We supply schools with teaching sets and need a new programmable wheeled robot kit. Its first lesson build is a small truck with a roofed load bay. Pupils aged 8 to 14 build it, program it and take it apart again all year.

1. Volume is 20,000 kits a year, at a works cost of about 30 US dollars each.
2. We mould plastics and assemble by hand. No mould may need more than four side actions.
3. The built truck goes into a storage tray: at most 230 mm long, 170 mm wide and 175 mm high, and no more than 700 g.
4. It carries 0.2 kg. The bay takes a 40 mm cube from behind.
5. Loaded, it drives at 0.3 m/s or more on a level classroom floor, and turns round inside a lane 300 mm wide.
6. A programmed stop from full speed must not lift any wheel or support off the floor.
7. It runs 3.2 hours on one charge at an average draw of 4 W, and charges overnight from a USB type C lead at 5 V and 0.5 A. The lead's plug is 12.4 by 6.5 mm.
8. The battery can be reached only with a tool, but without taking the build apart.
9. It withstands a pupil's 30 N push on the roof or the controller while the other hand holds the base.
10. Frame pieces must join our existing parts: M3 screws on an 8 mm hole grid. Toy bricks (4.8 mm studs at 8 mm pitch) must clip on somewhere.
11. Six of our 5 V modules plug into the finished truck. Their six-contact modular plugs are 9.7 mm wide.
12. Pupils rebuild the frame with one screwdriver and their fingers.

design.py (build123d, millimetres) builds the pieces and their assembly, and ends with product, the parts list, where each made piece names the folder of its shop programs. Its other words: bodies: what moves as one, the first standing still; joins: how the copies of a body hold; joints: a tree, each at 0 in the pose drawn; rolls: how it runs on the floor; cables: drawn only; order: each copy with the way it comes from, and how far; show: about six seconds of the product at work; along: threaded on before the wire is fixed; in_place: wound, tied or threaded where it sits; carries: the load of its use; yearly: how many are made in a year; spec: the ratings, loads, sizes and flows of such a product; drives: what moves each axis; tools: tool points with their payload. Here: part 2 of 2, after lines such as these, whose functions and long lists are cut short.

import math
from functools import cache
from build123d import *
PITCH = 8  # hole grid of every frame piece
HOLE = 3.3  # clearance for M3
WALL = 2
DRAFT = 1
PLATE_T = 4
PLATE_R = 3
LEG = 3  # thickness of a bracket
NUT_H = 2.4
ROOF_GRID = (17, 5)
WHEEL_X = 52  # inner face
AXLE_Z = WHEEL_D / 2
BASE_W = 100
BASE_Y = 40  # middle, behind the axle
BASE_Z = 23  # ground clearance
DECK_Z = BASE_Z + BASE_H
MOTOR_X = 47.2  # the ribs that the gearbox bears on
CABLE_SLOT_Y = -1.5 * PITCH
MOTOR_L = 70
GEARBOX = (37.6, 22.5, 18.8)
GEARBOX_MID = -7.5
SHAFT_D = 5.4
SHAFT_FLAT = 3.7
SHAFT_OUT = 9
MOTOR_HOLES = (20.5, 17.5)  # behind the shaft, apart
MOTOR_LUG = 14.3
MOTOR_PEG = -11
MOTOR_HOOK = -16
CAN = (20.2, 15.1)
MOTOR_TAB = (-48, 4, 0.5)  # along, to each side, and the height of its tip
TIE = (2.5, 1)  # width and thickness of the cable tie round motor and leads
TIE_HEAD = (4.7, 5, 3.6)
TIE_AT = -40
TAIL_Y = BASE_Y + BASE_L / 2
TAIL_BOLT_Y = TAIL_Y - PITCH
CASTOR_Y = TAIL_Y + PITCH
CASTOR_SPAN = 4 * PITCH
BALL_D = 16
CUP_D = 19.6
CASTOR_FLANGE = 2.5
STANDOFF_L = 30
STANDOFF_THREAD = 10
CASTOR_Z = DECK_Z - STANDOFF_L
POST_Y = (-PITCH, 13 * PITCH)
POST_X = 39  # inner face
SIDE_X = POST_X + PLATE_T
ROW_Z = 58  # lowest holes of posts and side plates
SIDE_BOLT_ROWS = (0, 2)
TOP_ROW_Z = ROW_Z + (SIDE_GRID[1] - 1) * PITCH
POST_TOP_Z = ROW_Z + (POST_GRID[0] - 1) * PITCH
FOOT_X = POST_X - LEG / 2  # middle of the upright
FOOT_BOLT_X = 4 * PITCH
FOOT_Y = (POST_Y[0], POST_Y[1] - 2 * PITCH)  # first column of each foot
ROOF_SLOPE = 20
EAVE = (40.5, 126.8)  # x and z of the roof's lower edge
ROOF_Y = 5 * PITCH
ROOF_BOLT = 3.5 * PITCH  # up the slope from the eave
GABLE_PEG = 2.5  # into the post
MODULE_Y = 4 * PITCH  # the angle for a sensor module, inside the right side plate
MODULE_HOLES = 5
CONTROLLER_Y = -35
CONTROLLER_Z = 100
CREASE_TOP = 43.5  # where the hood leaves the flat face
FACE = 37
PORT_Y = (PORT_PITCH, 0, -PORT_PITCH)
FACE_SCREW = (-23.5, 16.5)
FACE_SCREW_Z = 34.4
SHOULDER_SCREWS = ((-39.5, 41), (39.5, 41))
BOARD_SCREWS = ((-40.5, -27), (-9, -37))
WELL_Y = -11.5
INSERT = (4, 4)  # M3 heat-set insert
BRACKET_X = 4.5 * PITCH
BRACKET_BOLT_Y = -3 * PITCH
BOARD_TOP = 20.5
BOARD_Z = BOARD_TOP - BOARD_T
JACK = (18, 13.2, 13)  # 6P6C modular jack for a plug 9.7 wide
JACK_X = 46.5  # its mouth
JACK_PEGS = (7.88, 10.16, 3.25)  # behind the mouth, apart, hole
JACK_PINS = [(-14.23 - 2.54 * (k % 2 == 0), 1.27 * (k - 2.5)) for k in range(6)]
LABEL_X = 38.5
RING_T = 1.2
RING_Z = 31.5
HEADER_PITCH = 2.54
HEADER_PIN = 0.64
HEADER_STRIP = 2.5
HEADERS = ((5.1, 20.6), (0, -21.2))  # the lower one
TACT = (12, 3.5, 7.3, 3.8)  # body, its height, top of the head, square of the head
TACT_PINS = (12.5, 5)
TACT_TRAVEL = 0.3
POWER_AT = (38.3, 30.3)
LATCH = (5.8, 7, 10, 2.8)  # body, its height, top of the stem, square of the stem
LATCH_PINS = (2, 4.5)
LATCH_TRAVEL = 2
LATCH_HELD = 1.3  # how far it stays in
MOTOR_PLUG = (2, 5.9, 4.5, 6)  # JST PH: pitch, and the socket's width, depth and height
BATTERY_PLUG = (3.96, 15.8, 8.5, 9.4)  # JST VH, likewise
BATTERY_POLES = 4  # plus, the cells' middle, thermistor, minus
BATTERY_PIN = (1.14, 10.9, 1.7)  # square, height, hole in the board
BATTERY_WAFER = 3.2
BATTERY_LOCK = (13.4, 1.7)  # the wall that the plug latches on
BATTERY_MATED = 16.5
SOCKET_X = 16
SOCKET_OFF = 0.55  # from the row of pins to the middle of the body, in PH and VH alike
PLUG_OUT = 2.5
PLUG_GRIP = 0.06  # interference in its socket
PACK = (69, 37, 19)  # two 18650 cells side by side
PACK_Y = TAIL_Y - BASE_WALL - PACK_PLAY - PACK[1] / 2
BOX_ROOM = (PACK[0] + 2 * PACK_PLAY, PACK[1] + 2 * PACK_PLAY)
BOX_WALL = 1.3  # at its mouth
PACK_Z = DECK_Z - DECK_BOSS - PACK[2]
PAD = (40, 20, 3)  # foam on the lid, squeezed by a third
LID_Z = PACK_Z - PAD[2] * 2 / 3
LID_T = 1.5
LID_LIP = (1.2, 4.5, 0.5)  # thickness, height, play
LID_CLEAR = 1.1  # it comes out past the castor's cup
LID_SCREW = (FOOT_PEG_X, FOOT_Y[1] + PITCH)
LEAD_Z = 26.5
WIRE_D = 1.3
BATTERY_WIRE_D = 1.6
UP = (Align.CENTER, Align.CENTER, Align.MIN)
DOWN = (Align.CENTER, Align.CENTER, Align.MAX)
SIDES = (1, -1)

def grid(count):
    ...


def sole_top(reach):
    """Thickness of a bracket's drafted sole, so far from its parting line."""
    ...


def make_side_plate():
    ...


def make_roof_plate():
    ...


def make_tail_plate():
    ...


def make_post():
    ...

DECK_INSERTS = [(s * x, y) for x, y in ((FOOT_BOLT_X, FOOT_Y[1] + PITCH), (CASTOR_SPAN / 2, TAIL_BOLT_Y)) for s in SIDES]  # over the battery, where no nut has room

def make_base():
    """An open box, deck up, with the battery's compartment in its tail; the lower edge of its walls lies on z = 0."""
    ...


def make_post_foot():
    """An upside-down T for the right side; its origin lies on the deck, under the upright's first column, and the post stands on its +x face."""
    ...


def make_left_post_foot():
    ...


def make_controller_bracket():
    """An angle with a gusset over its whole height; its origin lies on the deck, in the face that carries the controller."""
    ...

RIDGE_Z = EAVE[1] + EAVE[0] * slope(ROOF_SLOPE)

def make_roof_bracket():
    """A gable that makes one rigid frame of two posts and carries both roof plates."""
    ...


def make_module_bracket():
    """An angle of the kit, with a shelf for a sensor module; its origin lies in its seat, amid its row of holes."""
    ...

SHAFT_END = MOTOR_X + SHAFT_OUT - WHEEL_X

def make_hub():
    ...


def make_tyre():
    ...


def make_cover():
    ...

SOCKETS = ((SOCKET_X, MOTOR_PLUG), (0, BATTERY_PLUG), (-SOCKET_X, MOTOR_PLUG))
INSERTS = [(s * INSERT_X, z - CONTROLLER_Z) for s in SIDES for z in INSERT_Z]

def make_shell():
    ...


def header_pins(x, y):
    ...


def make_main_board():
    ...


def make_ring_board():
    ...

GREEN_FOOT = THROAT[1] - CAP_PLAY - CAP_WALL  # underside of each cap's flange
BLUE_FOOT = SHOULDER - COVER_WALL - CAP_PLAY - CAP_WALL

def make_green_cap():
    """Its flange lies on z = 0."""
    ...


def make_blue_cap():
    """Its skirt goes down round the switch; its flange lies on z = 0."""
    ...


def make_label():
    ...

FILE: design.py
# ================================================================ Battery lid and pad


def make_battery_lid():
    """Its inner face lies on z = 0, under the middle of the pack; its two lips stand up inside the compartment."""
    thick, height, play = LID_LIP
    side, front, rear = BOX_ROOM[0] / 2 + BOX_WALL, BOX_ROOM[1] / 2 + BOX_WALL, CASTOR_Y - CUP_D / 2 - LID_CLEAR - PACK_Y
    x, y = LID_SCREW[0], LID_SCREW[1] - PACK_Y
    with BuildPart() as lid:
        with BuildSketch() as outline:
            with BuildLine():
                Polyline((0, -front), (side, -front), (side, y - 1.5 * PITCH), (x + PITCH / 2, y - PITCH / 2), (x + PITCH / 2, y + PITCH / 2),
                         (side, y + 1.5 * PITCH), (side, rear), (0, rear))
                mirror(about=Plane.YZ)
            make_face()
            fillet(outline.vertices().filter_by(lambda v: abs(v.X) > 1), 1.5)
            with Locations(*[(s * x, y) for s in SIDES]):
                Circle(HOLE / 2, mode=Mode.SUBTRACT)
        extrude(amount=-LID_T)
        fillet(lid.faces().sort_by(Axis.Z)[0].outer_wire().edges(), 0.6)
        with BuildSketch():
            with Locations((0, rear - thick / 2), (0, play + (thick - BOX_ROOM[1]) / 2)):
                Rectangle(BOX_ROOM[0] - 2 * play, thick)
        extrude(amount=height, taper=DRAFT)
    return lid.part


def make_battery_pad():
    """Drawn at its free thickness."""
    with BuildPart() as pad:
        with BuildSketch():
            RectangleRounded(PAD[0], PAD[1], PLATE_R)
        extrude(amount=PAD[2])
    return pad.part


# ================================================================ Bought parts


def make_gearbox():
    """The shaft is the z axis and leaves by the upper face; the motor lies toward -x."""
    length, width, thick = GEARBOX
    with BuildPart() as box:
        with Locations((GEARBOX_MID, 0)):
            Box(length, width, thick, align=UP)
        fillet(box.edges().filter_by(Axis.Z).group_by(Axis.X)[-1], 5)
        fillet(box.edges().filter_by(Axis.Z).group_by(Axis.X)[0], 1.5)
        chamfer(box.faces().sort_by(Axis.Z)[-1].edges() + box.faces().sort_by(Axis.Z)[0].edges(), 0.5)
        with BuildSketch(Plane.XY.offset(thick / 2)):  # front lug
            with Locations((MOTOR_LUG - 2, 0)):
                SlotCenterToCenter(4, 5.4)
            with Locations((MOTOR_LUG, 0)):
                Circle(1.5, mode=Mode.SUBTRACT)
        extrude(amount=1.5, both=True)
        with Locations((0, 0, thick)):
            Cylinder(4.5, 0.8)  # ring round the shaft
        with Locations((MOTOR_PEG, 0)):
            Cylinder(2, 2, align=DOWN)
        with Locations(*[(MOTOR_HOOK, s * (width / 2 - 0.1), thick / 2) for s in SIDES]):
            Box(2, 1.8, 3)  # hooks for the strap
        with Locations(*[(-MOTOR_HOLES[0], s * MOTOR_HOLES[1] / 2) for s in SIDES]):
            Hole(1.55)
        Hole(SHAFT_D / 2 + 0.1)
    return box.part


MOTOR_END = MOTOR_LUG + 2.7 - MOTOR_L


def make_motor_can():
    front, middle = GEARBOX_MID - GEARBOX[0] / 2, GEARBOX[2] / 2
    with BuildPart() as can:
        with BuildSketch(Plane.YZ.offset(front)):
            with Locations((0, middle)):
                Circle(CAN[0] / 2)
                Rectangle(CAN[0], CAN[1], mode=Mode.INTERSECT)
        extrude(amount=MOTOR_END + 2 - front + 1)
        with BuildSketch(Plane.YZ.offset(MOTOR_END + 3)):  # rear bearing
            with Locations((0, middle)):
                Circle(5)
        extrude(amount=-2)
        with Locations(*[(MOTOR_TAB[0], s * MOTOR_TAB[1], MOTOR_TAB[2]) for s in SIDES]):  # solder tabs
            Box(2.2, 0.4, 2, align=UP)
        with Locations((MOTOR_TAB[0], 0, middle - CAN[1] / 2)):  # the capacitor across them
            Cylinder(2, 1.2, align=DOWN)
            Box(0.5, 2 * MOTOR_TAB[1], 0.8, align=DOWN)
    return can.part


def make_motor_strap():
    reach = MOTOR_HOOK + 2 - MOTOR_END
    with BuildPart() as strap:
        with Locations((MOTOR_END, 0, GEARBOX[2] / 2)):
            Box(reach, GEARBOX[1] + 1.8, 5.4, align=(Align.MIN, Align.CENTER, Align.CENTER))
        with Locations((MOTOR_END + 1, 0, GEARBOX[2] / 2)):
            Box(reach, GEARBOX[1] + 0.2, 6, align=(Align.MIN, Align.CENTER, Align.CENTER), mode=Mode.SUBTRACT)
        with Locations((MOTOR_HOOK, 0, GEARBOX[2] / 2)):
            Box(2.4, GEARBOX[1] + 4, 3.4, mode=Mode.SUBTRACT)  # windows that catch the hooks
    return strap.part


def make_motor_shaft():
    with BuildPart() as shaft:
        with BuildSketch():
            Circle(SHAFT_D / 2)
            Rectangle(SHAFT_FLAT, SHAFT_D, mode=Mode.INTERSECT)
        extrude(amount=GEARBOX[2] + SHAFT_OUT)
        with Locations((0, 0, GEARBOX[2] / 2)):
            Cylinder(SHAFT_D / 2, GEARBOX[2] - 1)  # round in its bearings
        with Locations((0, 0, GEARBOX[2] + SHAFT_OUT)):
            Hole(0.9, 7)  # for the wheel's screw
    return shaft.part


def make_cable_tie():
    """Drawn tight round can, strap and the two leads, in the gear motor's coordinates."""
    middle, strap, flat = GEARBOX[2] / 2, GEARBOX[1] / 2 + 0.9, (GEARBOX[2] - CAN[1]) / 2
    half = [(MOTOR_TAB[1] + WIRE_D / 2, flat - WIRE_D - 0.1), (7, flat), (strap, middle - 2.7), (strap, middle + 2.7), (7, flat + CAN[1])]
    with BuildPart() as tie:
        with BuildSketch(Plane.YZ.offset(TIE_AT)):
            bundle = Polygon(*half, *[(-y, z) for y, z in half[::-1]], align=None)
            offset(amount=TIE[1])
            add(bundle, mode=Mode.SUBTRACT)
        extrude(amount=TIE[0] / 2, both=True)
        with Locations((TIE_AT, 0, half[0][1])):
            Box(*TIE_HEAD, align=DOWN)
    return tie.part


def make_castor_cup():
    """The upper face of its flange lies on z = 0."""
    centre = BALL_D / 2 - CASTOR_Z
    with BuildPart() as cup:
        with BuildSketch():
            SlotCenterToCenter(CASTOR_SPAN, PITCH + 1)
            with GridLocations(CASTOR_SPAN, 0, 2, 1):
                Circle(HOLE / 2, mode=Mode.SUBTRACT)
        extrude(amount=-CASTOR_FLANGE)
        Cone(CUP_D / 2 - 0.4, CUP_D / 2, 3.5 - centre, align=DOWN)
        chamfer(cup.edges().sort_by(Axis.Z)[0], 1)
        with Locations((0, 0, centre)):
            Sphere(BALL_D / 2 + 0.04, mode=Mode.SUBTRACT)
    return cup.part


def make_castor_ball():
    with BuildPart() as ball:
        Sphere(BALL_D / 2)
    return ball.part


def make_standoff():
    with BuildPart() as standoff:
        with BuildSketch():
            RegularPolygon(2.75, 6, major_radius=False, rotation=30)
        extrude(amount=STANDOFF_L)
        with Locations((0, 0, 0), (0, 0, STANDOFF_L - STANDOFF_THREAD)):
            Cylinder(1.5, STANDOFF_THREAD, align=UP, mode=Mode.SUBTRACT)
    return standoff.part


def make_screw(d, length, head_d, pointed=False):
    """A pan head with a cross recess; it bears on z = 0 and its shank points down."""
    head, tip = 0.43 * head_d, 0.8 * d if pointed else 0.35
    with BuildPart() as screw:
        with BuildSketch(Plane.XZ):
            with BuildLine():
                Polyline((0.28 * head_d, head), (0, head), (0, -length), (0.1 * d if pointed else d / 2 - tip, -length), (d / 2, tip - length), (d / 2, 0), (head_d / 2, 0), (head_d / 2, 0.45 * head))
                RadiusArc((head_d / 2, 0.45 * head), (0.28 * head_d, head), -0.35 * head_d)
            make_face()
        revolve(axis=Axis.Z)
        for plane in (Plane.XZ, Plane.YZ):
            with BuildSketch(plane):
                with Locations((0, head)):
                    Trapezoid(0.54 * head_d, 0.7 * head, 58, rotation=180, align=(Align.CENTER, Align.MIN))
            extrude(amount=0.06 * head_d, both=True, mode=Mode.SUBTRACT)
    return screw.part


def make_nut():
    with BuildPart() as nut:
        Cylinder(3.2, NUT_H, align=UP)
        chamfer(nut.edges().filter_by(GeomType.CIRCLE), 0.4)
        with BuildSketch():
            RegularPolygon(2.75, 6, major_radius=False)
        extrude(amount=NUT_H, mode=Mode.INTERSECT)
        Hole(1.5)
    return nut.part


def make_lock_nut():
    with BuildPart() as nut:
        add(make_nut())
        with Locations((0, 0, NUT_H)):  # the collar with its nylon ring
            Cone(2.6, 2.2, 1.6, align=UP)
        Hole(1.5)
    return nut.part


def make_insert():
    with BuildPart() as insert:
        Cylinder(INSERT[0] / 2, INSERT[1], align=DOWN)
        Hole(1.5)
    return insert.part


def make_jack():
    """Its mouth lies on x = 0 and looks along +x; it stands on the board at z = 0."""
    length, width, height = JACK
    inward = (Align.MAX, Align.CENTER, Align.MIN)
    with BuildPart() as jack:
        Box(length, width, height, align=inward)
        for across, low, high in ((9.9, 4.3, 6.9), (6.2, 2.7, 1.6), (4.1, 1.2, 1.5)):  # 6P6C plug, and the steps for its latch
            with Locations((0, 0, low)):
                Box(12, across, high, align=inward, mode=Mode.SUBTRACT)
        with Locations((0, 0, 10.4)), GridLocations(0, 1.02, 1, 6):  # comb for the six contacts
            Box(12, 0.5, 1.7, align=inward, mode=Mode.SUBTRACT)
        with Locations(*[(-JACK_PEGS[0], s * JACK_PEGS[1] / 2) for s in SIDES]):
            Cylinder(JACK_PEGS[2] / 2 - 0.1, 3, align=DOWN)
        with Locations(*JACK_PINS):
            Cylinder(0.25, 3, align=DOWN)
    return jack.part


def make_tact_body():
    side, height, _, _ = TACT
    with BuildPart() as body:
        Box(side, side, height, align=UP)
        with Locations((0, 0, height)):
            Hole(3.5, 1.3)
        with Locations((0, 0, 1.3)), GridLocations(*TACT_PINS, 2, 2):
            Box(0.3, 1, 4.8, align=DOWN)
        with Locations((0, 0, 1.3)), GridLocations(0, TACT_PINS[1], 1, 2):
            Box(TACT_PINS[0], 1, 0.3, align=DOWN)
    return body.part


def make_tact_stem():
    _, height, top, square = TACT
    with BuildPart() as stem:
        with Locations((0, 0, height - 0.8)):
            Cylinder(3.4, 1.6, align=UP)
            Box(square, square, top - height + 0.8, align=UP)
    return stem.part


def make_latch_body():
    side, height, _, square = LATCH
    with BuildPart() as body:
        Box(side, side, height, align=UP)
        chamfer(body.faces().sort_by(Axis.Z)[-1].edges(), 0.3)
        with Locations((0, 0, height)):
            Box(square + 0.2, square + 0.2, 3, mode=Mode.SUBTRACT)
        with Locations((0, 0, height - 0.7)):  # room for the stem's foot, which the lip holds in
            Box(square + 1.2, square + 1.2, LATCH_TRAVEL + 1.2, align=DOWN, mode=Mode.SUBTRACT)
        with GridLocations(*LATCH_PINS, 3, 2):
            Box(0.6, 0.3, 3.5, align=DOWN)
    return body.part


def make_latch_stem():
    _, height, top, square = LATCH
    with BuildPart() as stem:
        with Locations((0, 0, height - 1.75)):
            Box(square + 1, square + 1, 1, align=UP)
            Box(square, square, top - height + 1.75, align=UP)
    return stem.part


def make_header():
    """One of the two strips that hold a header's three pins, each against its board."""
    with BuildPart() as header:
        Box(3 * HEADER_PITCH, HEADER_STRIP, HEADER_STRIP, align=UP)
        with Locations(*header_pins(0, 0)):
            Box(HEADER_PIN, HEADER_PIN, HEADER_STRIP, align=UP, mode=Mode.SUBTRACT)
    return header.part


def make_header_pin():
    """The main board's top lies on z = 0."""
    with BuildPart() as pin:
        with Locations((0, 0, -3)):
            Box(HEADER_PIN, HEADER_PIN, 3 + RING_Z - BOARD_TOP + RING_T + 1, align=UP)
        chamfer(pin.edges().filter_by(Plane.XY), 0.15)
    return pin.part


def make_motor_socket():
    """Its row of pins lies on the x axis."""
    pitch, width, depth, height = MOTOR_PLUG
    with BuildPart() as socket:
        with Locations((0, -SOCKET_OFF)):
            Box(width, depth, height, align=UP)
            with Locations((0, 0, height)):
                Box(width - 1.2, depth - 1.2, height - 1.5, align=DOWN, mode=Mode.SUBTRACT)
            with Locations((0, depth / 2, height)):  # keyway
                Box(1.4, 2, height - 1.5, align=DOWN, mode=Mode.SUBTRACT)
        with Locations((0, 0, -3.4)), GridLocations(pitch, 0, 2, 1):
            Box(0.5, 0.5, height + 2.4, align=UP)
    return socket.part


def make_motor_plug():
    """Drawn as it sits in its socket."""
    pitch, width, depth, height = MOTOR_PLUG
    with BuildPart() as plug:
        with Locations((0, -SOCKET_OFF, 1.5)):
            Box(width - 1.2 + PLUG_GRIP, depth - 1.2, height - 1.5, align=UP)
            with Locations((0, depth / 2 - 0.6)):  # key
                Box(1.2, 1, height - 1.5, align=UP)
        with Locations((0, 0, 1.5)), GridLocations(pitch, 0, 2, 1):
            Box(0.5, 0.5, height - 2, align=UP, mode=Mode.SUBTRACT)
        with Locations((0, -SOCKET_OFF, height)):
            Box(width - 0.2, depth - 0.2, PLUG_OUT, align=UP)
    return plug.part


LOCK_Y = BATTERY_PLUG[2] / 2 - SOCKET_OFF - BATTERY_LOCK[1]  # inner face of the battery socket's wall


def make_battery_socket():
    """Its row of pins lies on the x axis."""
    pitch, width, depth, height = BATTERY_PLUG
    with BuildPart() as socket:
        with Locations((0, LOCK_Y)):
            Box(width, depth - BATTERY_LOCK[1], BATTERY_WAFER, align=(Align.CENTER, Align.MAX, Align.MIN))
            Box(*BATTERY_LOCK, height, align=(Align.CENTER, Align.MIN, Align.MIN))
        with Locations((0, 0, -3.7)), GridLocations(pitch, 0, BATTERY_POLES, 1):
            Box(BATTERY_PIN[0], BATTERY_PIN[0], BATTERY_PIN[1] + 3.7, align=UP)
    return socket.part


def make_battery_plug():
    """Drawn as it sits on its socket."""
    pitch, width, depth, height = BATTERY_PLUG
    with BuildPart() as plug:
        with Locations((0, LOCK_Y - 0.1, BATTERY_WAFER)):
            Box(width, depth - BATTERY_LOCK[1], BATTERY_MATED - BATTERY_WAFER, align=(Align.CENTER, Align.MAX, Align.MIN))
        with Locations((0, LOCK_Y - 0.1, height + 0.2)):  # the latch's thumb pad
            Box(width / 3, 2 * BATTERY_LOCK[1], BATTERY_MATED - height - 1, align=(Align.CENTER, Align.MIN, Align.MIN))
        with Locations((0, 0, BATTERY_WAFER)), GridLocations(pitch, 0, BATTERY_POLES, 1):
            Box(BATTERY_PIN[0] - PLUG_GRIP, BATTERY_PIN[0], BATTERY_PIN[1] - BATTERY_WAFER + 1, align=UP, mode=Mode.SUBTRACT)
    return plug.part


def make_battery_pack():
    with BuildPart() as pack:
        Box(*PACK, align=UP)
        fillet(pack.edges().filter_by(Axis.X), PACK[2] / 2 - 1)
    return pack.part


# ================================================================ Places


def at(origin, z_dir=(0, 0, 1), x_dir=None):
    return Location(Plane(origin=origin, z_dir=z_dir, x_dir=x_dir or ((0, 1, 0) if z_dir[0] else (1, 0, 0))))


def outward(s, x, y, z, x_dir=(0, -1, 0)):
    """A place on side s whose z axis points away from the middle."""
    return at((s * x, y, z), (s, 0, 0), x_dir)


def through(head, grip):
    """The place of the nut on a screw at head."""
    return head * Pos(0, 0, -grip) * Rot(180, 0, 0)


def roof(s, up_slope, y, lift=0.0):
    """A place on side s of the roof, up the slope from the eave and lift above its underside."""
    c, n = math.cos(math.radians(ROOF_SLOPE)), math.sin(math.radians(ROOF_SLOPE))
    return at((s * (EAVE[0] - up_slope * c + lift * n), y, EAVE[1] + up_slope * n + lift * c), (s * n, 0, c), (0, 1, 0))


CONTROLLER = at((0, CONTROLLER_Y, CONTROLLER_Z), (0, -1, 0))
ON_BOARD = CONTROLLER * Pos(0, 0, BOARD_TOP)
UNDER_BOARD = [CONTROLLER * Pos(x, WELL_Y, BOARD_Z) * Rot(180, 0, 0) for x, _ in SOCKETS]
MOTORS = [outward(s, MOTOR_X - GEARBOX[2], 0, AXLE_Z) for s in SIDES]
WHEELS = [outward(s, WHEEL_X, 0, AXLE_Z) for s in SIDES]
LABELS = [ON_BOARD * Pos(s * LABEL_X, y, JACK[2]) for s in SIDES[::-1] for y in PORT_Y]

# Screws with nuts: where each head bears, and the thickness that it clamps; the flats of each nut lie along its channel
BRACKET_SEAT = sole_top(BRACKET_BOLT_Y - CONTROLLER_Y)
BRACKET_BOLTS = [(at((s * (BRACKET_X + x), BRACKET_BOLT_Y, DECK_Z + BRACKET_SEAT)), WALL + BRACKET_SEAT) for s in SIDES for x in grid(2)]
FOOT_SEAT = sole_top(FOOT_X - FOOT_BOLT_X)
FRONT_FOOT_BOLTS, REAR_FOOT_BOLTS = ([(at((s * FOOT_BOLT_X, y + PITCH, DECK_Z + FOOT_SEAT)), WALL + FOOT_SEAT) for s in SIDES] for y in FOOT_Y)
MOTOR_BOLTS = [(outward(s, BASE_W / 2, MOTOR_HOLES[0], AXLE_Z + t * MOTOR_HOLES[1] / 2), BASE_W / 2 - MOTOR_X + GEARBOX[2]) for s in SIDES for t in SIDES]
SIDE_BOLTS = [(outward(s, SIDE_X + PLATE_T, y, ROW_Z + row * PITCH, (0, 0, 1)), 2 * PLATE_T + LEG) for s in SIDES for y in POST_Y for row in SIDE_BOLT_ROWS]
MODULE_BOLTS = [(at((SIDE_X - WALL, MODULE_Y + y, TOP_ROW_Z), (-1, 0, 0)), WALL + PLATE_T) for y in grid(MODULE_HOLES)[::MODULE_HOLES - 1]]
POST_BOLTS = [(outward(s, SIDE_X, y, POST_TOP_Z, (0, 0, 1)), PLATE_T + LEG) for s in SIDES for y in POST_Y]
ROOF_BOLTS = [(roof(s, ROOF_BOLT, y, PLATE_T) * Rot(0, 0, 90), PLATE_T + LEG) for s in SIDES for y in POST_Y]
BOLTS = BRACKET_BOLTS + FRONT_FOOT_BOLTS + SIDE_BOLTS + MODULE_BOLTS + POST_BOLTS + ROOF_BOLTS

if __name__ == "__main__":
    side_plate, roof_plate, post, right_foot, left_foot = make_side_plate(), make_roof_plate(), make_post(), make_post_foot(), make_left_post_foot()
    roof_bracket, bracket, hub, tyre = make_roof_bracket(), make_controller_bracket(), make_hub(), make_tyre()
    gearbox, can, strap, shaft = make_gearbox(), make_motor_can(), make_motor_strap(), make_motor_shaft()
    jack, label, header, standoff, nut, insert = make_jack(), make_label(), make_header(), make_standoff(), make_nut(), make_insert()
    header_pin, motor_socket, motor_plug = make_header_pin(), make_motor_socket(), make_motor_plug()
    tie, lock_nut = make_cable_tie(), make_lock_nut()
    m3 = {length: make_screw(3, length, 5.6) for length in (8, 12, 16, 30)}
    case_screw, wheel_screw = make_screw(2.9, 9.5, 5.5, True), make_screw(2.2, 6.5, 4.2, True)
    assembly = Compound(children=[
        Pos(0, BASE_Y, BASE_Z) * make_base(),  # Base-1
        *[Pos(FOOT_X, y, DECK_Z) * right_foot for y in FOOT_Y],  # Post foot
        *[Pos(-FOOT_X, y, DECK_Z) * left_foot for y in FOOT_Y],  # Left post foot
        *[outward(s, POST_X, y, (ROW_Z + POST_TOP_Z) / 2, (0, 0, 1)) * post for s in SIDES for y in POST_Y],  # Post
        *[outward(s, SIDE_X, sum(POST_Y) / 2, (ROW_Z + TOP_ROW_Z) / 2) * side_plate for s in SIDES],  # Side plate
        *[Pos(0, y, RIDGE_Z) * roof_bracket for y in POST_Y],  # Roof bracket
        *[roof(s, ROOF_GRID[1] * PITCH / 2, ROOF_Y) * roof_plate for s in SIDES],  # Roof plate
        Pos(SIDE_X, MODULE_Y, TOP_ROW_Z) * make_module_bracket(),  # Module bracket-1
        Pos(0, TAIL_Y, DECK_Z) * make_tail_plate(),  # Tail plate-1
        *[Pos(s * BRACKET_X, CONTROLLER_Y, DECK_Z) * bracket for s in SIDES],  # Controller bracket
        *[place * gearbox for place in MOTORS],  # Gearbox
        *[place * can for place in MOTORS],  # Motor
        *[place * strap for place in MOTORS],  # Motor strap
        *[place * shaft for place in MOTORS],  # Motor shaft
        *[place * tie for place in MOTORS],  # Cable tie
        *[place * hub for place in WHEELS],  # Hub
        *[place * tyre for place in WHEELS],  # Tyre
        *[place * Pos(0, 0, SHAFT_END + WALL) * wheel_screw for place in WHEELS],  # Wheel screw
        *[Pos(s * CASTOR_SPAN / 2, CASTOR_Y, CASTOR_Z) * standoff for s in SIDES],  # Standoff
        Pos(0, CASTOR_Y, CASTOR_Z) * make_castor_cup(),  # Castor cup-1
        Pos(0, CASTOR_Y, BALL_D / 2) * make_castor_ball(),  # Castor ball-1
        CONTROLLER * make_shell(),  # Shell-1
        CONTROLLER * make_cover(),  # Cover-1
        *[CONTROLLER * Pos(x, y) * Rot(180, 0, 0) * insert for x, y in INSERTS],  # Insert
        *[Pos(x, y, DECK_Z) * insert for x, y in DECK_INSERTS],  # Insert
        CONTROLLER * Pos(0, 0, BOARD_Z) * make_main_board(),  # Main board-1
        CONTROLLER * Pos(0, 0, RING_Z) * make_ring_board(),  # Ring board-1
        *[CONTROLLER * Pos(x, y, z) * header for x, y in HEADERS for z in (BOARD_TOP, RING_Z - HEADER_STRIP)],  # Ring header
        *[ON_BOARD * Pos(x, y) * header_pin for middle in HEADERS for x, y in header_pins(*middle)],  # Header pin
        *[ON_BOARD * Location((s * JACK_X, y), 90 - s * 90) * jack for s in SIDES[::-1] for y in PORT_Y],  # Port jack
        *[place * label for place in LABELS[:4]],  # Orange label
        *[place * label for place in LABELS[4:]],  # Red label
        ON_BOARD * make_tact_body(),  # Button switch-1
        ON_BOARD * make_tact_stem(),  # Button stem-1
        CONTROLLER * Pos(0, 0, GREEN_FOOT) * make_green_cap(),  # Green cap-1
        ON_BOARD * Pos(*POWER_AT) * make_latch_body(),  # Power switch-1
        ON_BOARD * Pos(*POWER_AT) * make_latch_stem(),  # Power stem-1
        CONTROLLER * Pos(*POWER_AT, BLUE_FOOT) * make_blue_cap(),  # Blue cap-1
        *[place * motor_socket for place in UNDER_BOARD[::2]],  # Motor socket
        *[place * motor_plug for place in UNDER_BOARD[::2]],  # Motor plug
        UNDER_BOARD[1] * make_battery_socket(),  # Battery socket-1
        UNDER_BOARD[1] * make_battery_plug(),  # Battery plug-1
        Pos(0, PACK_Y, PACK_Z) * make_battery_pack(),  # Battery pack-1
        Pos(0, PACK_Y, LID_Z) * make_battery_lid(),  # Battery lid-1
        Pos(0, PACK_Y, LID_Z) * make_battery_pad(),  # Battery pad-1
        CONTROLLER * Pos(*FACE_SCREW, FACE_SCREW_Z) * make_screw(2.9, 22, 5.5, True),  # Face screw-1
        *[CONTROLLER * Pos(x, y, BOARD_TOP + WALL) * case_screw for x, y in SHOULDER_SCREWS],  # Case screw
        *[ON_BOARD * Pos(x, y) * case_screw for x, y in BOARD_SCREWS],  # Case screw
        *[at((s * LID_SCREW[0], LID_SCREW[1], LID_Z - LID_T), (0, 0, -1)) * case_screw for s in SIDES],  # Case screw
        *[head * m3[8] for head, _ in BRACKET_BOLTS + FRONT_FOOT_BOLTS + REAR_FOOT_BOLTS],  # Screw M3x8
        *[CONTROLLER * Pos(x, y, -LEG) * Rot(180, 0, 0) * m3[8] for x, y in INSERTS],  # Screw M3x8
        *[Pos(s * CASTOR_SPAN / 2, CASTOR_Y, CASTOR_Z - CASTOR_FLANGE) * Rot(180, 0, 0) * m3[8] for s in SIDES],  # Screw M3x8
        *[Pos(s * CASTOR_SPAN / 2, TAIL_BOLT_Y, DECK_Z + PLATE_T) * m3[8] for s in SIDES],  # Screw M3x8
        *[head * m3[12] for head, _ in POST_BOLTS + ROOF_BOLTS],  # Screw M3x12
        *[Pos(s * CASTOR_SPAN / 2, CASTOR_Y, DECK_Z + PLATE_T) * m3[12] for s in SIDES],  # Screw M3x12
        *[head * m3[12] for head, _ in MODULE_BOLTS],  # Screw M3x12
        *[head * m3[16] for head, _ in SIDE_BOLTS],  # Screw M3x16
        *[head * m3[30] for head, _ in MOTOR_BOLTS],  # Screw M3x30
        *[through(head, grip) * nut for head, grip in BOLTS],  # Nut
        *[through(head, grip) * lock_nut for head, grip in MOTOR_BOLTS],  # Lock nut
    ])


# ================================================================ Product


def copies(piece, first, last=None):
    return [f"{piece}-{k}" for k in range(first, (last or first) + 1)]


def put(names, way=(0, 0, 1), travel=40):
    return {"put": names, "from": list(way), "travel": travel}


def bolted(screws, first, nuts, count, way, nut="Nut"):
    """Screws go in from one side, and their nuts from the other."""
    return [put(copies(screws, first, first + count - 1), way, 30), put(copies(nut, nuts, nuts + count - 1), [-v for v in way], 9)]


def made(name, material, finish):
    return {"folder": name.lower().replace(" ", "_"), "material": material, "finish": finish}


def bought(name, material, finish, grams, **more):
    return {"bought": name, "material": material, "finish": finish, "grams": grams, **more}


def lead(d, finish, *points):
    return {"d": d, "finish": finish, "through": [["frame", list(point), list(way)] for point, way in points]}


def plug_end(x, height):
    return x, CONTROLLER_Y - BOARD_Z + height, CONTROLLER_Z + WELL_Y


def motor_lead(s, pole):
    """From the plug down behind the controller, through the deck's slot, and under the cable tie to a solder tab."""
    x, y, z = plug_end(s * (SOCKET_X + pole * MOTOR_PLUG[0] / 2), MOTOR_PLUG[3] + PLUG_OUT)
    slot_x, low, can_x = s * (PITCH + pole), AXLE_Z + pole * MOTOR_TAB[1], s * (MOTOR_X - (GEARBOX[2] + CAN[1] + WIRE_D + 0.1) / 2)
    return lead(WIRE_D, "red plastic" if pole > 0 else "black plastic",
                ((x, y, z), (0, 1, 0)), ((x, CONTROLLER_Y + 2, z), (0, 1, 0)), ((slot_x + s * 4, CABLE_SLOT_Y - 4, z - 16), (-s * 0.3, 0.3, -1)),
                ((slot_x, CABLE_SLOT_Y, DECK_Z + 2), (0, 0, -1)), ((slot_x, CABLE_SLOT_Y, DECK_Z - 4), (0, 0, -1)), ((slot_x, 4, low), (0, 1, 0)),
                ((s * 17, MOTOR_HOLES[0], low), (s, 1, 0)), ((can_x, -TIE_AT - 2, low), (0, 1, 0)), ((can_x, -MOTOR_TAB[0] - 1, low), (0, 1, 0)))


def battery_lead(pole, colour):
    """From the plug down through the deck's slot, along under the deck, and through the compartment's notch into the pack."""
    across = pole - (BATTERY_POLES - 1) / 2
    x, y, z = plug_end(across * BATTERY_PLUG[0], BATTERY_MATED)
    close, under, front = across * (BATTERY_WIRE_D + 0.2), DECK_Z - 1.5 * PITCH, PACK_Y - PACK[1] / 2
    return lead(BATTERY_WIRE_D, f"{colour} plastic",
                ((x, y, z), (0, 1, 0)), ((x, CONTROLLER_Y + 2, z), (0, 1, 0)), ((close, CABLE_SLOT_Y, z - 22), (0, 0, -1)), ((close, CABLE_SLOT_Y, DECK_Z - WALL), (0, 0, -1)),
                ((close, 0, under), (0, 1, 0)), ((close, BASE_Y, under), (0, 1, 0)), ((close, front - PITCH, LEAD_Z), (0, 1, 0)), ((close, front + 1.3, LEAD_Z), (0, 1, 0)))


FRONT, BACK, BELOW = (0, -1, 0), (0, 1, 0), (0, 0, -1)
BLACK, ORANGE, WHITE = "#1b1b1d plastic", "#f7870f plastic", "#f1f0ee plastic"
GEAR_MOTOR = "TT gear motor 1:90, 6 V, 120 rpm, 0.15 N m and 1 A at stall, with 100 nF suppression capacitor"
CASTOR = "ball castor 16, acetal cup with 2 holes 32 apart, steel ball"
TACT_SWITCH = "tactile switch 12 x 12 x 7.3, through-hole, square head, 2.6 N"
LATCH_SWITCH = "PCB latching push switch 5.8 x 5.8, self-locking"
STACKING_HEADER = "board spacer pin header 1 x 3, 2.54 pitch, 11 between boards, 3 A"
ON_MAIN_BOARD = [*copies("Port jack", 1, 6), *copies("Header pin", 1, 6), "Button switch-1", "Power switch-1", *copies("Motor socket", 1, 2), "Battery socket-1"]
LABEL_COPIES = copies("Orange label", 1, 4) + copies("Red label", 1, 2)
HAND = 30  # N, a pupil's push while the other hand holds the base
ROOF_MIDDLE = roof(1, ROOF_GRID[1] * PITCH / 2, ROOF_Y, PLATE_T).position
ROOF_TOP = roof(1, ROOF_GRID[1] * PITCH - 1, ROOF_Y, PLATE_T).position
ROOF_WAYS = [(s * math.sin(math.radians(ROOF_SLOPE)), 0, math.cos(math.radians(ROOF_SLOPE))) for s in SIDES]

product = {
    "name": "STEM wheeled robot kit",
    "yearly": 20000,
    "pieces": {
        **{name: made(name, "ABS", finish) for name, finish in (
            ("Base", BLACK), ("Post foot", WHITE), ("Left post foot", WHITE), ("Post", "#12963c plastic"), ("Side plate", ORANGE), ("Roof plate", ORANGE), ("Tail plate", ORANGE),
            ("Roof bracket", BLACK), ("Module bracket", WHITE), ("Controller bracket", BLACK), ("Hub", WHITE), ("Shell", "#2a282b plastic"), ("Green cap", "#0a7d14 plastic"),
            ("Blue cap", "#1747ad plastic"), ("Battery lid", BLACK))},
        "Tyre": made("Tyre", "rubber NR", "black rubber"),
        "Battery pad": made("Battery pad", "foam", "black foam"),
        "Cover": made("Cover", "PC", "clear"),
        "Main board": made("Main board", "FR4", "#202124 plastic"),
        "Ring board": made("Ring board", "FR4", "#202124 plastic"),
        "Orange label": made("Label", "PET", "#d9773a plastic"),
        "Red label": made("Label", "PET", "#c22b35 plastic"),
        "Gearbox": bought(GEAR_MOTOR, "abs", "yellow plastic", 11),
        "Motor": bought(GEAR_MOTOR, "zinc steel", "zinc steel", 17),
        "Motor strap": bought(GEAR_MOTOR, "pc", "clear", 0.4, flexible=True),
        "Motor shaft": bought(GEAR_MOTOR, "nylon", "white plastic", 0.8),
        "Cable tie": bought("cable tie 2.5 x 100, nylon, 80 N", "pa66", "black plastic", 0.3, flexible=True),
        "Castor cup": bought(CASTOR, "pom", "black plastic", 6),
        "Castor ball": bought(CASTOR, "bearing steel", "chrome", 16.8),
        "Standoff": bought("hexagon standoff M3 x 30, female-female, 5.5 across flats, brass", "brass", "brass", 5.7, threads=[
            {"male": False, "d": 3, "pitch": 0.5, "from": [0, 0, end], "to": [0, 0, end + depth]} for end, depth in ((0, STANDOFF_THREAD), (STANDOFF_L, -STANDOFF_THREAD))]),
        "Port jack": bought("RJ12 modular jack 6P6C, right angle, board mount", "pbt", "black plastic", 2.4),
        "Ring header": bought(STACKING_HEADER, "pbt", "black plastic", 0.06),
        "Header pin": bought(STACKING_HEADER, "brass", "brass", 0.06),
        "Button switch": bought(TACT_SWITCH, "pa6", "black plastic", 0.85),
        "Button stem": bought(TACT_SWITCH, "pom", "grey plastic", 0.12),
        "Power switch": bought(LATCH_SWITCH, "pa66", "black plastic", 0.4),
        "Power stem": bought(LATCH_SWITCH, "pom", "white plastic", 0.05),
        "Motor socket": bought("JST PH connector socket B2B-PH-K, 2 pins, 2 A", "pa66", "white plastic", 0.15),
        "Motor plug": bought("JST PH connector plug PHR-2, keyed, 2 A", "pa66", "white plastic", 0.15),
        "Battery socket": bought("JST VH connector socket B4P-VH, 4 pins, 10 A", "pa66", "white plastic", 1.1),
        "Battery plug": bought("JST VH connector plug VHR-4N, keyed, with latch, 10 A", "pa66", "white plastic", 1.4),
        "Battery pack": bought("lithium-ion battery pack 2S 18650, 7.4 V 2.2 Ah, 5 A, with protection board, thermistor and middle tap, four leads", "pvc", "blue plastic", 92),
        "Insert": {"bought": "INSERT M3x4"},
        "Face screw": {"bought": "TAPPING 2.9x22"},
        "Case screw": {"bought": "TAPPING 2.9x9.5"},
        "Wheel screw": {"bought": "TAPPING 2.2x6.5"},
        **{f"Screw M3x{length}": {"bought": f"ISO7045 M3x{length}"} for length in (8, 12, 16, 30)},
        "Nut": {"bought": "ISO4032 M3"},  # plain, as the kit is taken apart for each new build
        "Lock nut": {"bought": "ISO10511 M3"},
    },
    "bodies": {
        "frame": ["Base-1"],
        **{body: [f"{piece}-{k}" for piece in ("Motor shaft", "Hub", "Tyre", "Wheel screw")] for k, body in ((1, "right wheel"), (2, "left wheel"))},
        "castor ball": ["Castor ball-1"],
        "green button": ["Button stem-1", "Green cap-1"],
        "power button": ["Power stem-1", "Blue cap-1"],
    },

    "joins": [
        *[[part, "Main board-1", "solder"] for part in ON_MAIN_BOARD],
        *[[pin, "Ring board-1", "solder"] for pin in copies("Header pin", 1, 6)],
        *[[label, jack, "glue"] for label, jack in zip(LABEL_COPIES, copies("Port jack", 1, 6))],
        *[[insert, "Shell-1", "press"] for insert in copies("Insert", 1, 4)],  # knurled, and melted in hot
        *[[insert, "Base-1", "press"] for insert in copies("Insert", 5, 8)],  # likewise
        *[[f"Tyre-{k}", f"Hub-{k}", "press"] for k in (1, 2)],  # stretched over the ridge
        *[[f"Cable tie-{k}", f"Motor-{k}", "tie"] for k in (1, 2)],
        ["Battery pad-1", "Battery lid-1", "glue"],  # self-adhesive, like the labels
        *[[f"Motor plug-{k}", f"Motor socket-{k}", "press"] for k in (1, 2)],  # the plugs hold by their own friction lock
        ["Battery plug-1", "Battery socket-1", "press"],
        ["Green cap-1", "Button stem-1", "press"],
        ["Blue cap-1", "Power stem-1", "press"],
        ["Cover-1", "Shell-1", "snap"],
    ],
    "joints": [
        *[{"name": body, "type": "hinge", "on": "frame", "moves": body, "at": [s * MOTOR_X, 0, AXLE_Z], "axis": [1, 0, 0]} for s, body in zip(SIDES, ("right wheel", "left wheel"))],
        {"name": "castor", "type": "hinge", "on": "frame", "moves": "castor ball", "at": [0, CASTOR_Y, BALL_D / 2], "axis": [1, 0, 0]},  # the ball turns every way; this is its axis in a straight run
        {"name": "green button", "type": "slide", "on": "frame", "moves": "green button", "at": [0, CONTROLLER_Y - BOARD_TOP - TACT[2], CONTROLLER_Z], "axis": BACK, "range": [0, TACT_TRAVEL]},
        {"name": "power button", "type": "slide", "on": "frame", "moves": "power button", "at": [POWER_AT[0], CONTROLLER_Y - BOARD_TOP - LATCH[2], CONTROLLER_Z + POWER_AT[1]], "axis": BACK, "range": [0, LATCH_TRAVEL]},
    ],
    # 720 degrees a second is the speed without load. The castor stays down in braking to 4.3 m/s2; the firmware ramps to 1.5.
    "drives": [{"joint": joint, "by": [f"Gearbox-{k}", f"Motor shaft-{k}"], "rated": 0.037, "peak": 0.15, "speed": 720, "brake": False} for k, joint in ((1, "right wheel"), (2, "left wheel"))],
    "rolls": {"along": FRONT, "wheels": [["right wheel", "Tyre-1"], ["left wheel", "Tyre-2"], ["castor", "Castor ball-1"]]},
    "tools": [{"on": "Base-1", "at": [0, sum(POST_Y) / 2, DECK_Z], "payload_kg": 0.2}],
    "carries": [{"on": ["Base-1"], "newtons": 2}],
    # Rails
    #   VBAT  7.4 V (6 to 8.4), 4.1 A with both motors stalled and the converter at its 2 A on an empty pack: the pack (5 A), by the battery
    #         leads (20 AWG, 7 A) and J7 (10 A), the 5 A fuse F1 and Q1 (reverse polarity, 12 A)
    #   VM    VBAT behind the load switch Q2 (12 A), which the blue button works; it stops both drives
    #   VUSB  5 V, 0.5 A, as the firmware keeps radio and lamps off on the lead: from the USB socket, by the resettable fuse F4 (1.5 A) and Q8, which starts it softly
    #         the charger U13, set to draw 0.4 A, lifts it to 8.4 V for the pack, which stays plugged in; it balances the cells and reads their thermistor
    #   +5V   2 A converter U3 from VM by Q9, which keeps USB power off VM, or from VUSB by D1 (3 A): lamp ring, +3V3, VPORT
    #   VPORT 5 V for the six ports by U14, which limits it to 0.85 A and is on only while VM is
    #   +3V3  0.5 A, low-dropout regulator U4 (1 A): radio module U1, USB bridge U5, buzzer
    # Loads and inputs
    #   right motor  bridge A of U2 (2 A peak, limited to 1 A), F2 (opens on a stall), J8 (2 A), red and black lead, 26 AWG; pulsed to a mean of 6 V at most
    #   left motor   bridge B of U2, F3, J9, likewise
    #   ports        5 V modules: line A in or out by 1k and a clamp to +3V3, line B in by a divider, I2C by a level shifter
    #   lamp ring    U6 from IO2, by the two ring headers; 1 A at full white, which the firmware holds to a third for heat
    #   buzzer       Q3 from IO12
    #   green button IO0; battery voltage IO39; there is no brake, encoder or fan
    "cables": [*[motor_lead(s, pole) for s in SIDES for pole in SIDES], *[battery_lead(pole, colour) for pole, colour in enumerate(("red", "blue", "white", "black"))]],
    "order": [
        {"group": "boards", "steps": [
            {"put": ["Main board-1"]},
            put(copies("Port jack", 1, 6), FRONT),
            *[put(copies("Ring header", 2 * k - 1, 2 * k) + copies("Header pin", 3 * k - 2, 3 * k), FRONT) for k in (1, 2)],
            put(["Button switch-1", "Button stem-1"], FRONT),
            put(["Power switch-1", "Power stem-1"], FRONT),
            put(["Motor socket-1", "Motor socket-2", "Battery socket-1"], BACK),
            put(["Ring board-1"], FRONT),
            put(LABEL_COPIES + ["Green cap-1", "Blue cap-1"], FRONT)]},
        {"group": "controller", "steps": [
            {"put": ["Shell-1"]},
            put(copies("Insert", 1, 4), BACK),
            put(["@boards"], FRONT),
            put(copies("Case screw", 3, 4), FRONT),
            put(["Cover-1"], FRONT),
            put(["Face screw-1", *copies("Case screw", 1, 2)], FRONT)]},
        {"group": "lid", "steps": [{"put": ["Battery lid-1"]}, put(["Battery pad-1"])]},
        *[{"group": f"motor {k}", "steps": [
            {"put": [f"{piece}-{k}" for piece in ("Gearbox", "Motor", "Motor strap", "Motor shaft")]},
            {"put": [f"Cable tie-{k}"], "in_place": "tied"}]} for k in (1, 2)],
        {"group": "right side", "steps": [
            {"put": ["Side plate-1"]},
            put(["Module bracket-1"], (-1, 0, 0)),
            *bolted("Screw M3x12", 11, 15, 2, (-1, 0, 0))]},
        {"group": "tail", "steps": [
            {"put": ["Tail plate-1"]},
            put(copies("Standoff", 1, 2), BELOW),
            put(copies("Screw M3x12", 9, 10)),
            put(["Castor cup-1", "Castor ball-1"], BELOW),
            put(copies("Screw M3x8", 13, 14), BELOW)]},
        *[{"group": f"wheel {k}", "steps": [{"put": [f"Hub-{k}"]}, put([f"Tyre-{k}"], (s, 0, 0))]} for k, s in zip((1, 2), SIDES)],
        {"put": ["Base-1"]},
        put(copies("Insert", 5, 8)),
        *[step for k, s in zip((1, 2), SIDES) for step in (  # at the works; the motors stay on the base
            {"put": [f"@motor {k}"], "path": [[-s * (SHAFT_OUT + 1), 0, 0], [0, 0, -40]]},
            *bolted("Screw M3x30", 2 * k - 1, 2 * k - 1, 2, (s, 0, 0), "Lock nut"))],
        put(copies("Controller bracket", 1, 2)),
        *bolted("Screw M3x8", 1, 1, 4, (0, 0, 1)),
        put(["@controller"], FRONT),
        put(copies("Screw M3x8", 9, 12), BACK),
        put(["@tail"], BACK),
        put(copies("Screw M3x8", 15, 16)),
        put(copies("Post foot", 1, 2) + copies("Left post foot", 1, 2)),
        *[{"put": [f"Nut-{k}"], "path": [[-s * 10, 0, 0], [0, 0, -40]]} for k, s in zip((5, 6), SIDES)],  # slid in between deck and gearbox, before their screws
        put(copies("Screw M3x8", 5, 8)),
        put(["Battery pack-1"], BELOW),
        put(["@lid"], BELOW),
        put(copies("Case screw", 5, 6), BELOW),
        put(["Motor plug-1", "Motor plug-2", "Battery plug-1"], BACK),  # on their leads, up through the deck's slot
        put(copies("Post", 1, 2), (1, 0, 0)),
        put(["@right side"], (1, 0, 0)),
        *bolted("Screw M3x16", 1, 7, 4, (1, 0, 0)),
        {"put": copies("Roof bracket", 1, 2), "path": [[-GABLE_PEG - 1, 0, 0], [0, 0, 40]]},
        *bolted("Screw M3x12", 1, 17, 2, (1, 0, 0)),
        put(copies("Post", 3, 4), (-1, 0, 0)),
        *bolted("Screw M3x12", 3, 19, 2, (-1, 0, 0)),
        put(["Side plate-2"], (-1, 0, 0)),
        *bolted("Screw M3x16", 5, 11, 4, (-1, 0, 0)),
        *[step for k, way in zip((1, 2), ROOF_WAYS) for step in (put([f"Roof plate-{k}"], way), *bolted("Screw M3x12", 2 * k + 3, 2 * k + 19, 2, way))],
        *[step for k, s in zip((1, 2), SIDES) for step in (put([f"@wheel {k}"], (s, 0, 0)), put([f"Wheel screw-{k}"], (s, 0, 0)))],
    ],
    "show": [
        {"move": {"power button": LATCH_TRAVEL}, "seconds": 0.5},
        {"move": {"power button": LATCH_HELD}, "seconds": 0.2},
        {"move": {"green button": TACT_TRAVEL}, "seconds": 0.3},
        {"move": {"green button": 0}, "light": True, "seconds": 0.3},
        {"move": {"roll": 400}, "seconds": 2.5},
        {"move": {"roll": 0}, "seconds": 2.5},
    ],
    "spec": {"grams": 520, "volts": 7.4, "watts": 4, "run_hours": 3.2, "loads": [
        {"on": "Roof plate-1", "newtons": HAND, "way": BELOW, "at": [ROOF_MIDDLE.X, ROOF_Y, ROOF_MIDDLE.Z]},
        {"on": "Roof plate-1", "newtons": HAND, "way": [-1, 0, 0], "at": [EAVE[0], ROOF_Y, EAVE[1]]},
        {"on": "Roof plate-1", "newtons": HAND, "way": [-1, 0, 0], "at": [EAVE[0], POST_Y[1] - PITCH / 2, EAVE[1]]},
        {"on": "Roof plate-1", "newtons": HAND, "way": BELOW, "at": [ROOF_TOP.X, POST_Y[1] - PITCH / 2, ROOF_TOP.Z]},
        {"on": "Cover-1", "newtons": HAND, "way": BACK, "at": [0, CONTROLLER_Y - FACE, CONTROLLER_Z + CREASE_TOP]}]},
}
